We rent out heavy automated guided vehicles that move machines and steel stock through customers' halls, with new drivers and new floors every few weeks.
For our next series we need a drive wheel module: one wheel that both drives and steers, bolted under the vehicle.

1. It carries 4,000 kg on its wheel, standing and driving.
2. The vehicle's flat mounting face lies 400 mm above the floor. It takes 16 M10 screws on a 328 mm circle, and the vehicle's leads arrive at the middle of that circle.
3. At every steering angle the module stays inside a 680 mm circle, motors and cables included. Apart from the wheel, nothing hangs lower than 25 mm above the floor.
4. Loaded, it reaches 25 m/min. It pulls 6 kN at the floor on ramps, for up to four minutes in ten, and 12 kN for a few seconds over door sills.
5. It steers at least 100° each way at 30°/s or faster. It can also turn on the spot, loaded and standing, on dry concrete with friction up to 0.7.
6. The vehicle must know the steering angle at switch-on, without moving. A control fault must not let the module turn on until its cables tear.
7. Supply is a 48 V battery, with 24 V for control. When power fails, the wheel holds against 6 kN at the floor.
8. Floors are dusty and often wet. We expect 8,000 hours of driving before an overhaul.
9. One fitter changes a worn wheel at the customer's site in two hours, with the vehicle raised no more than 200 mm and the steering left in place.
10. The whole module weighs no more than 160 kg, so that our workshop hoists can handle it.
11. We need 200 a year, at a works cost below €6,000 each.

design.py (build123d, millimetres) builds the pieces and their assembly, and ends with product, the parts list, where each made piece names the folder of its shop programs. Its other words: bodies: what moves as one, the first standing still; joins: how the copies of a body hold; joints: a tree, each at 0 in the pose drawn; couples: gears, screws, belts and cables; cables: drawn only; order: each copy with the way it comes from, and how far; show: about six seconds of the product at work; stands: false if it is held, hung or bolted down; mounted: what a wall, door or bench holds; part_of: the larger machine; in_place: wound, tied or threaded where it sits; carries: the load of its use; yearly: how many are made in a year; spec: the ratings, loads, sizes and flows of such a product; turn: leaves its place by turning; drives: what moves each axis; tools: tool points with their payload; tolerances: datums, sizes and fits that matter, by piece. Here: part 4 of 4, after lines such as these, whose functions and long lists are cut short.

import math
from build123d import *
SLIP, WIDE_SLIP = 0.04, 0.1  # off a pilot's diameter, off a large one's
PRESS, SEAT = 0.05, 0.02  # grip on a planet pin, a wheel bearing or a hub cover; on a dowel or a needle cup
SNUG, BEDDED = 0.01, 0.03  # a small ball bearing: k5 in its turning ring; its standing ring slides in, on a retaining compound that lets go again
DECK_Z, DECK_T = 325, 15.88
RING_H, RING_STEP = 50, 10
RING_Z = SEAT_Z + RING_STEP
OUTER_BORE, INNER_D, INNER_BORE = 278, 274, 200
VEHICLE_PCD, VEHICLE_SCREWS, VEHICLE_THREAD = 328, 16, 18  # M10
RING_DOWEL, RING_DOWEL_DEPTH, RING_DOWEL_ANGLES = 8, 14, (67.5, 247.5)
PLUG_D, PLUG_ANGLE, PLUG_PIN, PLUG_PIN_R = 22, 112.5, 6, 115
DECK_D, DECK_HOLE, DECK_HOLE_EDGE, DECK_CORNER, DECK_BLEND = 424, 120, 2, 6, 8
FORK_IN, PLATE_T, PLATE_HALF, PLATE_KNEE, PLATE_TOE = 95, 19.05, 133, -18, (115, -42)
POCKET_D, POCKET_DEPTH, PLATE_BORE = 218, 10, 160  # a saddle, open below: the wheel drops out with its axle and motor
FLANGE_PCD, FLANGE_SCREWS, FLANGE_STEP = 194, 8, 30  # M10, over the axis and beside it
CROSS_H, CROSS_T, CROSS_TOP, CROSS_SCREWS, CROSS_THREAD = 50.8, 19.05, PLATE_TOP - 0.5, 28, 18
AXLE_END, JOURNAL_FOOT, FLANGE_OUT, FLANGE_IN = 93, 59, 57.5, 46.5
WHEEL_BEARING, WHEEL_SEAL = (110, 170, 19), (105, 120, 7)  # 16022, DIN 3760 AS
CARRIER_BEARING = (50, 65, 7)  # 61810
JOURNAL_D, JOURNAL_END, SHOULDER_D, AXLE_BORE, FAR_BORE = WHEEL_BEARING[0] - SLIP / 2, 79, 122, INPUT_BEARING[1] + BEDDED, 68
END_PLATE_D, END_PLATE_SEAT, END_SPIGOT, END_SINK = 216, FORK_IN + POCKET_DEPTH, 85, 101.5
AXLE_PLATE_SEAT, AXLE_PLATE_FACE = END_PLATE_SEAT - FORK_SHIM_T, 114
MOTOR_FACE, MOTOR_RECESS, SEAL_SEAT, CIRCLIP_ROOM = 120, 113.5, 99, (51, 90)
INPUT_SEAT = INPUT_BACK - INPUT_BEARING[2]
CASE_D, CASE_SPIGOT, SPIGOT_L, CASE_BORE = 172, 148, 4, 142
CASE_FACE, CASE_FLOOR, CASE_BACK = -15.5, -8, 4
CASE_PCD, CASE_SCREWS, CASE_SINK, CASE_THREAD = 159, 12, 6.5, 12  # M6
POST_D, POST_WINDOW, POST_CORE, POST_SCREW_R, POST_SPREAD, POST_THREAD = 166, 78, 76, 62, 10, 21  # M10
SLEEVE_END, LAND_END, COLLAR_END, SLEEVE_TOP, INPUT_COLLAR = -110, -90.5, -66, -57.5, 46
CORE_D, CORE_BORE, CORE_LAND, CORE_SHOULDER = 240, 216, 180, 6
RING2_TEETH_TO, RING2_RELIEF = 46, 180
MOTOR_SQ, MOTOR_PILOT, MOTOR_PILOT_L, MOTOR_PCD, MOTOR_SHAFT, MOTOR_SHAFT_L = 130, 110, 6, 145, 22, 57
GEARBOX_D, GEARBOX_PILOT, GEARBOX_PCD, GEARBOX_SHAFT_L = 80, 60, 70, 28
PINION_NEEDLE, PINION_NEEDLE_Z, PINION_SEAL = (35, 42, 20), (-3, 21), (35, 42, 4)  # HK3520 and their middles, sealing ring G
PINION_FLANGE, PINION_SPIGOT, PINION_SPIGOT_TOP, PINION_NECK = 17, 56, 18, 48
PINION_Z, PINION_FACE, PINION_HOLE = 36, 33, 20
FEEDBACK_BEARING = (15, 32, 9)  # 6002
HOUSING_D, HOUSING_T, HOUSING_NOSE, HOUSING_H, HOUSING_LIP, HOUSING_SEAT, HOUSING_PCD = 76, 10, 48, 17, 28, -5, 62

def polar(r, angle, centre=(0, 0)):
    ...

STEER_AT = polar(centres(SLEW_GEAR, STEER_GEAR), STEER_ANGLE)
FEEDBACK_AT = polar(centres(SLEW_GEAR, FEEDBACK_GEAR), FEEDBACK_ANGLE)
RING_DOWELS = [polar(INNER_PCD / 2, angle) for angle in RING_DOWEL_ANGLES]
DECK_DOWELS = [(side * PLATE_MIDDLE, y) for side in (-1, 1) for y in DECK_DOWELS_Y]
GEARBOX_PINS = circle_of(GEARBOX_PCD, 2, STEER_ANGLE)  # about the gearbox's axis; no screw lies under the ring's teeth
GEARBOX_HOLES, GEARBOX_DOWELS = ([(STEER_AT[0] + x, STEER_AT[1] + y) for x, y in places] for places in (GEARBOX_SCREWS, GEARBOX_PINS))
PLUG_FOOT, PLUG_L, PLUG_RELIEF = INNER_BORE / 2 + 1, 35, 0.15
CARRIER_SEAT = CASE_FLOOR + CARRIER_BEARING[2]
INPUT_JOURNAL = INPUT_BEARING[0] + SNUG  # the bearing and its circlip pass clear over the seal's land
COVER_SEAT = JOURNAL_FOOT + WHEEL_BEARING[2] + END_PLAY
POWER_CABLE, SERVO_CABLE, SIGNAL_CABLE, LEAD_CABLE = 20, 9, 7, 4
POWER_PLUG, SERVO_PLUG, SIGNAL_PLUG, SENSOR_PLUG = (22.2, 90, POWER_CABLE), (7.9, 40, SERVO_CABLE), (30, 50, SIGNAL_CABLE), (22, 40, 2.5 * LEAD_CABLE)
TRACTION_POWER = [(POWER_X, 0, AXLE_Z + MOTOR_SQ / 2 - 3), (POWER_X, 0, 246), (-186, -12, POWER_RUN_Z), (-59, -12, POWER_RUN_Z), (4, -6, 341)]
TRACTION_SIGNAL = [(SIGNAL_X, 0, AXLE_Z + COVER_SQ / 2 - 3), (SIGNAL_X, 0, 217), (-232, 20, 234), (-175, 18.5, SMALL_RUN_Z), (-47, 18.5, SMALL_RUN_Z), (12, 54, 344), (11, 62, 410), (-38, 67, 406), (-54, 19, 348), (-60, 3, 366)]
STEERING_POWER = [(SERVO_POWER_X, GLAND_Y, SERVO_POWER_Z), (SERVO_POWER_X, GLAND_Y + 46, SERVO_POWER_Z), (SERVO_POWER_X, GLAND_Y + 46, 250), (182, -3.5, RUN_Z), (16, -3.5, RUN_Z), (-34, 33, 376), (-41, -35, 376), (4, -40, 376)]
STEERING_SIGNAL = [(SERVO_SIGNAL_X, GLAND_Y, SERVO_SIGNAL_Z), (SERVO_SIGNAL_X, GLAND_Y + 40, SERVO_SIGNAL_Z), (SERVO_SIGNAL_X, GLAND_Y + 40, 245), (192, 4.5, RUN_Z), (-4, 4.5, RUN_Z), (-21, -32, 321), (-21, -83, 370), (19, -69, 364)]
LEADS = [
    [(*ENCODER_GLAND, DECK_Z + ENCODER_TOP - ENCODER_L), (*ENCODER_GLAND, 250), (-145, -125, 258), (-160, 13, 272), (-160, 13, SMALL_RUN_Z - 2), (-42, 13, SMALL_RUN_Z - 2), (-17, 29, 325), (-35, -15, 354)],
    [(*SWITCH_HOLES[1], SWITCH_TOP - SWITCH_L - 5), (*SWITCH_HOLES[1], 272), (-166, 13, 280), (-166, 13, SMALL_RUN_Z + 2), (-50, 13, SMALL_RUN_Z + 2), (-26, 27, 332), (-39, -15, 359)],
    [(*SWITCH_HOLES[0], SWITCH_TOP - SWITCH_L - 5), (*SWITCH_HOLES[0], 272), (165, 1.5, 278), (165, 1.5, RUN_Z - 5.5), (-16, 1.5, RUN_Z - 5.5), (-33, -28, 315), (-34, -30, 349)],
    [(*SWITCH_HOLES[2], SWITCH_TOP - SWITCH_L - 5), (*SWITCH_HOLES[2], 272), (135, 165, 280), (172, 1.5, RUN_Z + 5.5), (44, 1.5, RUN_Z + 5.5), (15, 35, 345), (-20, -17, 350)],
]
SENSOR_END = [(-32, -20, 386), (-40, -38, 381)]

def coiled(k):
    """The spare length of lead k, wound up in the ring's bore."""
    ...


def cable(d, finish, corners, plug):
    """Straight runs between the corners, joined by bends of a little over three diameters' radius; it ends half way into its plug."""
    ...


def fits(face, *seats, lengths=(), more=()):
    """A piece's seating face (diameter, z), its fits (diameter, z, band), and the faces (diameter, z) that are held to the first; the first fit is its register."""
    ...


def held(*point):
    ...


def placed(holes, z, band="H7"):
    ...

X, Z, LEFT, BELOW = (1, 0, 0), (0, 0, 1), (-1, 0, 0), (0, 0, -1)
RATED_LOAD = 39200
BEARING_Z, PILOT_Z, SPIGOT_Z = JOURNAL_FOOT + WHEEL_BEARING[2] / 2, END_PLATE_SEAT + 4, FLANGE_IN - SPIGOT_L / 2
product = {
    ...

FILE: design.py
    # The servo drives, fuses, contactor and stop button are in the vehicle; the stop button takes torque off both drives and drops the brake.
    # 48 V battery rail, with a slow fuse for each drive. 125 A: traction drive > 240 A blade plug > 3 x 25 mm2 cores in a sleeve > traction motor, 70 A in S1, 110 A in S3, 220 A for seconds;
    #   25 A: steering drive > 45 A blade plug > 3 x 2.5 mm2 > steering motor, 20 A, 29 A for seconds. The cases are bonded to the chassis by their screws.
    # 5 V from each drive, 0.2 A: encoder plug > screened cable > the motor's encoder; the traction motor's also reports its winding's PTC, and the drive cuts back.
    # 24 V control rail, fused at 3 A: the traction drive's brake output > two cores of its encoder cable > brake coil, 1.3 A;
    #   sensor plug > grey leads > angle encoder (CANopen), two limit switches and the home switch (drive inputs, normally closed).
    # Clips under the deck anchor every cable, the guard keeps them off the tread, and the vehicle's leads take the twist. The plugs lie loose in the bore, as delivered.
    "cables": [
        cable(POWER_CABLE, "black rubber", TRACTION_POWER, POWER_PLUG),  # three cores in a sleeve
        cable(SIGNAL_CABLE, "black rubber", TRACTION_SIGNAL, SIGNAL_PLUG),
        cable(SERVO_CABLE, "black rubber", STEERING_POWER, SERVO_PLUG),
        cable(SIGNAL_CABLE, "black rubber", STEERING_SIGNAL, SIGNAL_PLUG),
        *[cable(LEAD_CABLE, "#a9b1bd plastic", [*lead, *coiled(k), *SENSOR_END], SENSOR_PLUG) for k, lead in enumerate(LEADS)],
    ],
    "show": [
        {"move": {"wheel": 360}, "seconds": 1.8},
        {"move": {"steering": 90, "wheel": 540}, "seconds": 1.8},
        {"move": {"steering": -60, "wheel": 900}, "seconds": 3},
        {"move": {"steering": 0, "wheel": 1080}, "seconds": 1.2},
    ],
    "tools": [{"on": "Outer ring-1", "at": [0, 0, RING_Z + RING_H], "payload_kg": 4000}],
    "tolerances": {
        "Deck": {
            "general": "ISO 2768-mK", "datums": [[0, DECK_HOLE, 0], [*STEER_AT, DECK_T / 2], [*FEEDBACK_AT, DECK_T / 2]],
            "features": placed([STEER_AT, FEEDBACK_AT, *GEARBOX_DOWELS, *RING_DOWELS, *DECK_DOWELS], DECK_T / 2),
        },
        "Inner ring": fits((INNER_D - 10, 0), (INNER_BORE, RING_H / 5, "H8"), more=placed(RING_DOWELS, RING_DOWEL_DEPTH / 2) + placed([polar(PLUG_PIN_R, PLUG_ANGLE)], RING_DOWEL_DEPTH / 2, "H11")),
        "Filling plug": fits((PLUG_D - 6, 0), (PLUG_D - SLIP, PLUG_L / 5, "h7"), more=placed([(PLUG_D / 3, 0)], PLUG_PIN_R - PLUG_FOOT, "H11")),
        "Side plate": fits((FLANGE_PCD + 20, POCKET_DEPTH), (PLATE_BORE, PILOT_Z - FORK_IN, "H8"), lengths=[(POCKET_D + 20, 0)]),
        "Cross member": {"general": "ISO 2768-mK", "datums": [[-FORK_IN, CROSS_H / 2 - 2, 0]], "features": [held(FORK_IN, CROSS_H / 2 - 2, 0)]},
        "Motor plate": fits((FLANGE_PCD, END_PLATE_SEAT), (PLATE_BORE - WIDE_SLIP, PILOT_Z, "h8"), (MOTOR_PILOT, MOTOR_FACE - 2, "H7"), (AXLE_BORE - SLIP, AXLE_END - 2, "js6"), lengths=[(AXLE_BORE + 8, AXLE_END)]),
        "Axle plate": fits((FLANGE_PCD, AXLE_PLATE_SEAT), (PLATE_BORE - WIDE_SLIP, PILOT_Z, "h8"), (FAR_BORE - SLIP, AXLE_END - 2, "js6"), lengths=[(FAR_BORE + 4, AXLE_END)]),
        "Input axle": fits(
            (FAR_BORE + 4, AXLE_END), (JOURNAL_D, BEARING_Z, "js6"), (AXLE_BORE, END_SPIGOT, "JS7"), (CASE_SPIGOT - SLIP, SPIGOT_Z, "js6"), (WHEEL_SEAL[0], END_SPIGOT, "h8"),
            lengths=[(SHOULDER_D - 6, JOURNAL_FOOT), (CASE_PCD, FLANGE_IN)],
        ),
        "Carrier axle": fits(
            (FAR_BORE + 4, AXLE_END), (JOURNAL_D, BEARING_Z, "js6"), (FAR_BORE, END_SPIGOT, "H7"), (WHEEL_SEAL[0], END_SPIGOT, "h8"),
            lengths=[(SHOULDER_D, FLANGE_OUT)], more=[held(*polar(POST_D / 2 - 5, 60), CASE_BACK)],
        ),
        "Fixed ring gear": fits((CASE_PCD, -FLANGE_IN), (CASE_SPIGOT, -SPIGOT_Z, "H7"), (CASE_SPIGOT, CASE_FACE - SPIGOT_L / 2, "H7"), lengths=[(CASE_PCD, CASE_FACE)]),
        "Gear case": fits((CASE_PCD, CASE_BACK), (CARRIER_BEARING[1] + BEDDED, CARRIER_SEAT - 2, "JS7"), (CASE_SPIGOT - SLIP, CASE_FACE - SPIGOT_L / 2, "js6"), lengths=[(CASE_PCD, CASE_FACE)]),
        "Input shaft": fits((INPUT_COLLAR - 3, -INPUT_SEAT), (INPUT_JOURNAL, -INPUT_SEAT - 6, "js5"), (MOTOR_SHAFT, LAND_END, "H7")),
        "Planet carrier": fits((CARRIER_BEARING[0] + 2, CASE_FLOOR), (CARRIER_BEARING[0] + SNUG, CASE_FLOOR / 2, "js6")),
        "Wheel core": fits((CORE_BORE - 4, CORE_SHOULDER), (CORE_BORE, BEARING_Z, "H6"), (CORE_BORE, -BEARING_Z, "H6"), lengths=[(CORE_BORE - 4, -JOURNAL_FOOT)]),
        "Hub ring gear": fits((CORE_BORE - 4, CORE_SHOULDER), (CORE_BORE - WIDE_SLIP, RING2_TEETH_TO, "js7"), lengths=[(CORE_BORE - 4, JOURNAL_FOOT)]),
        "Hub cover": fits((CORE_BORE - 4, JOURNAL_FOOT), (CORE_BORE + PRESS, COVER_SEAT, "js6"), (WHEEL_BEARING[1] - PRESS, BEARING_Z, "JS7"), lengths=[(WHEEL_BEARING[1] - 6, COVER_SEAT)]),
        "Pinion housing": fits(
            (GEARBOX_D - 2, 0), (PINION_SPIGOT - SLIP / 2, DECK_T / 2, "js6"), (PINION_NEEDLE[1] - SEAT, PINION_NEEDLE_Z[1], "JS6"), (GEARBOX_PILOT, 2 - PINION_FLANGE, "H7"),
            more=placed(GEARBOX_PINS, -PINION_FLANGE / 2),
        ),
        "Steering pinion": fits((PINION_NECK, PINION_Z), (PINION_NEEDLE[0], PINION_NEEDLE_Z[1], "h6")),
        "Feedback housing": fits((HOUSING_D - 4, 0), (HOUSING_NOSE - SLIP, HOUSING_H / 2, "h7"), (FEEDBACK_BEARING[1] + BEDDED, 0, "JS7")),
        # Pin and dowel holes get their last reaming in pairs; the programs finish each piece alone
        "together": [["Gear case", "Carrier axle"], ["Planet carrier", "Carrier cheek"], ["Deck", "Side plate"], ["Deck", "Inner ring"], ["Inner ring", "Filling plug"]],
    },
    "stands": False,
    "mounted": ["Outer ring-1"],
    "carries": [{"on": ["Tread-1"], "newtons": RATED_LOAD, "way": Z}],
    "spec": {
        "grams": 146000,
        "volts": 48,
        "loads": [{"joint": "wheel", "newton_metres": 2060}, {"joint": "steering", "newton_metres": 1500}],  # both drives at their current limits
        "watts": 5250,
        "mates": [["Outer ring-1", f"PCD {VEHICLE_PCD}"]],
    },
}
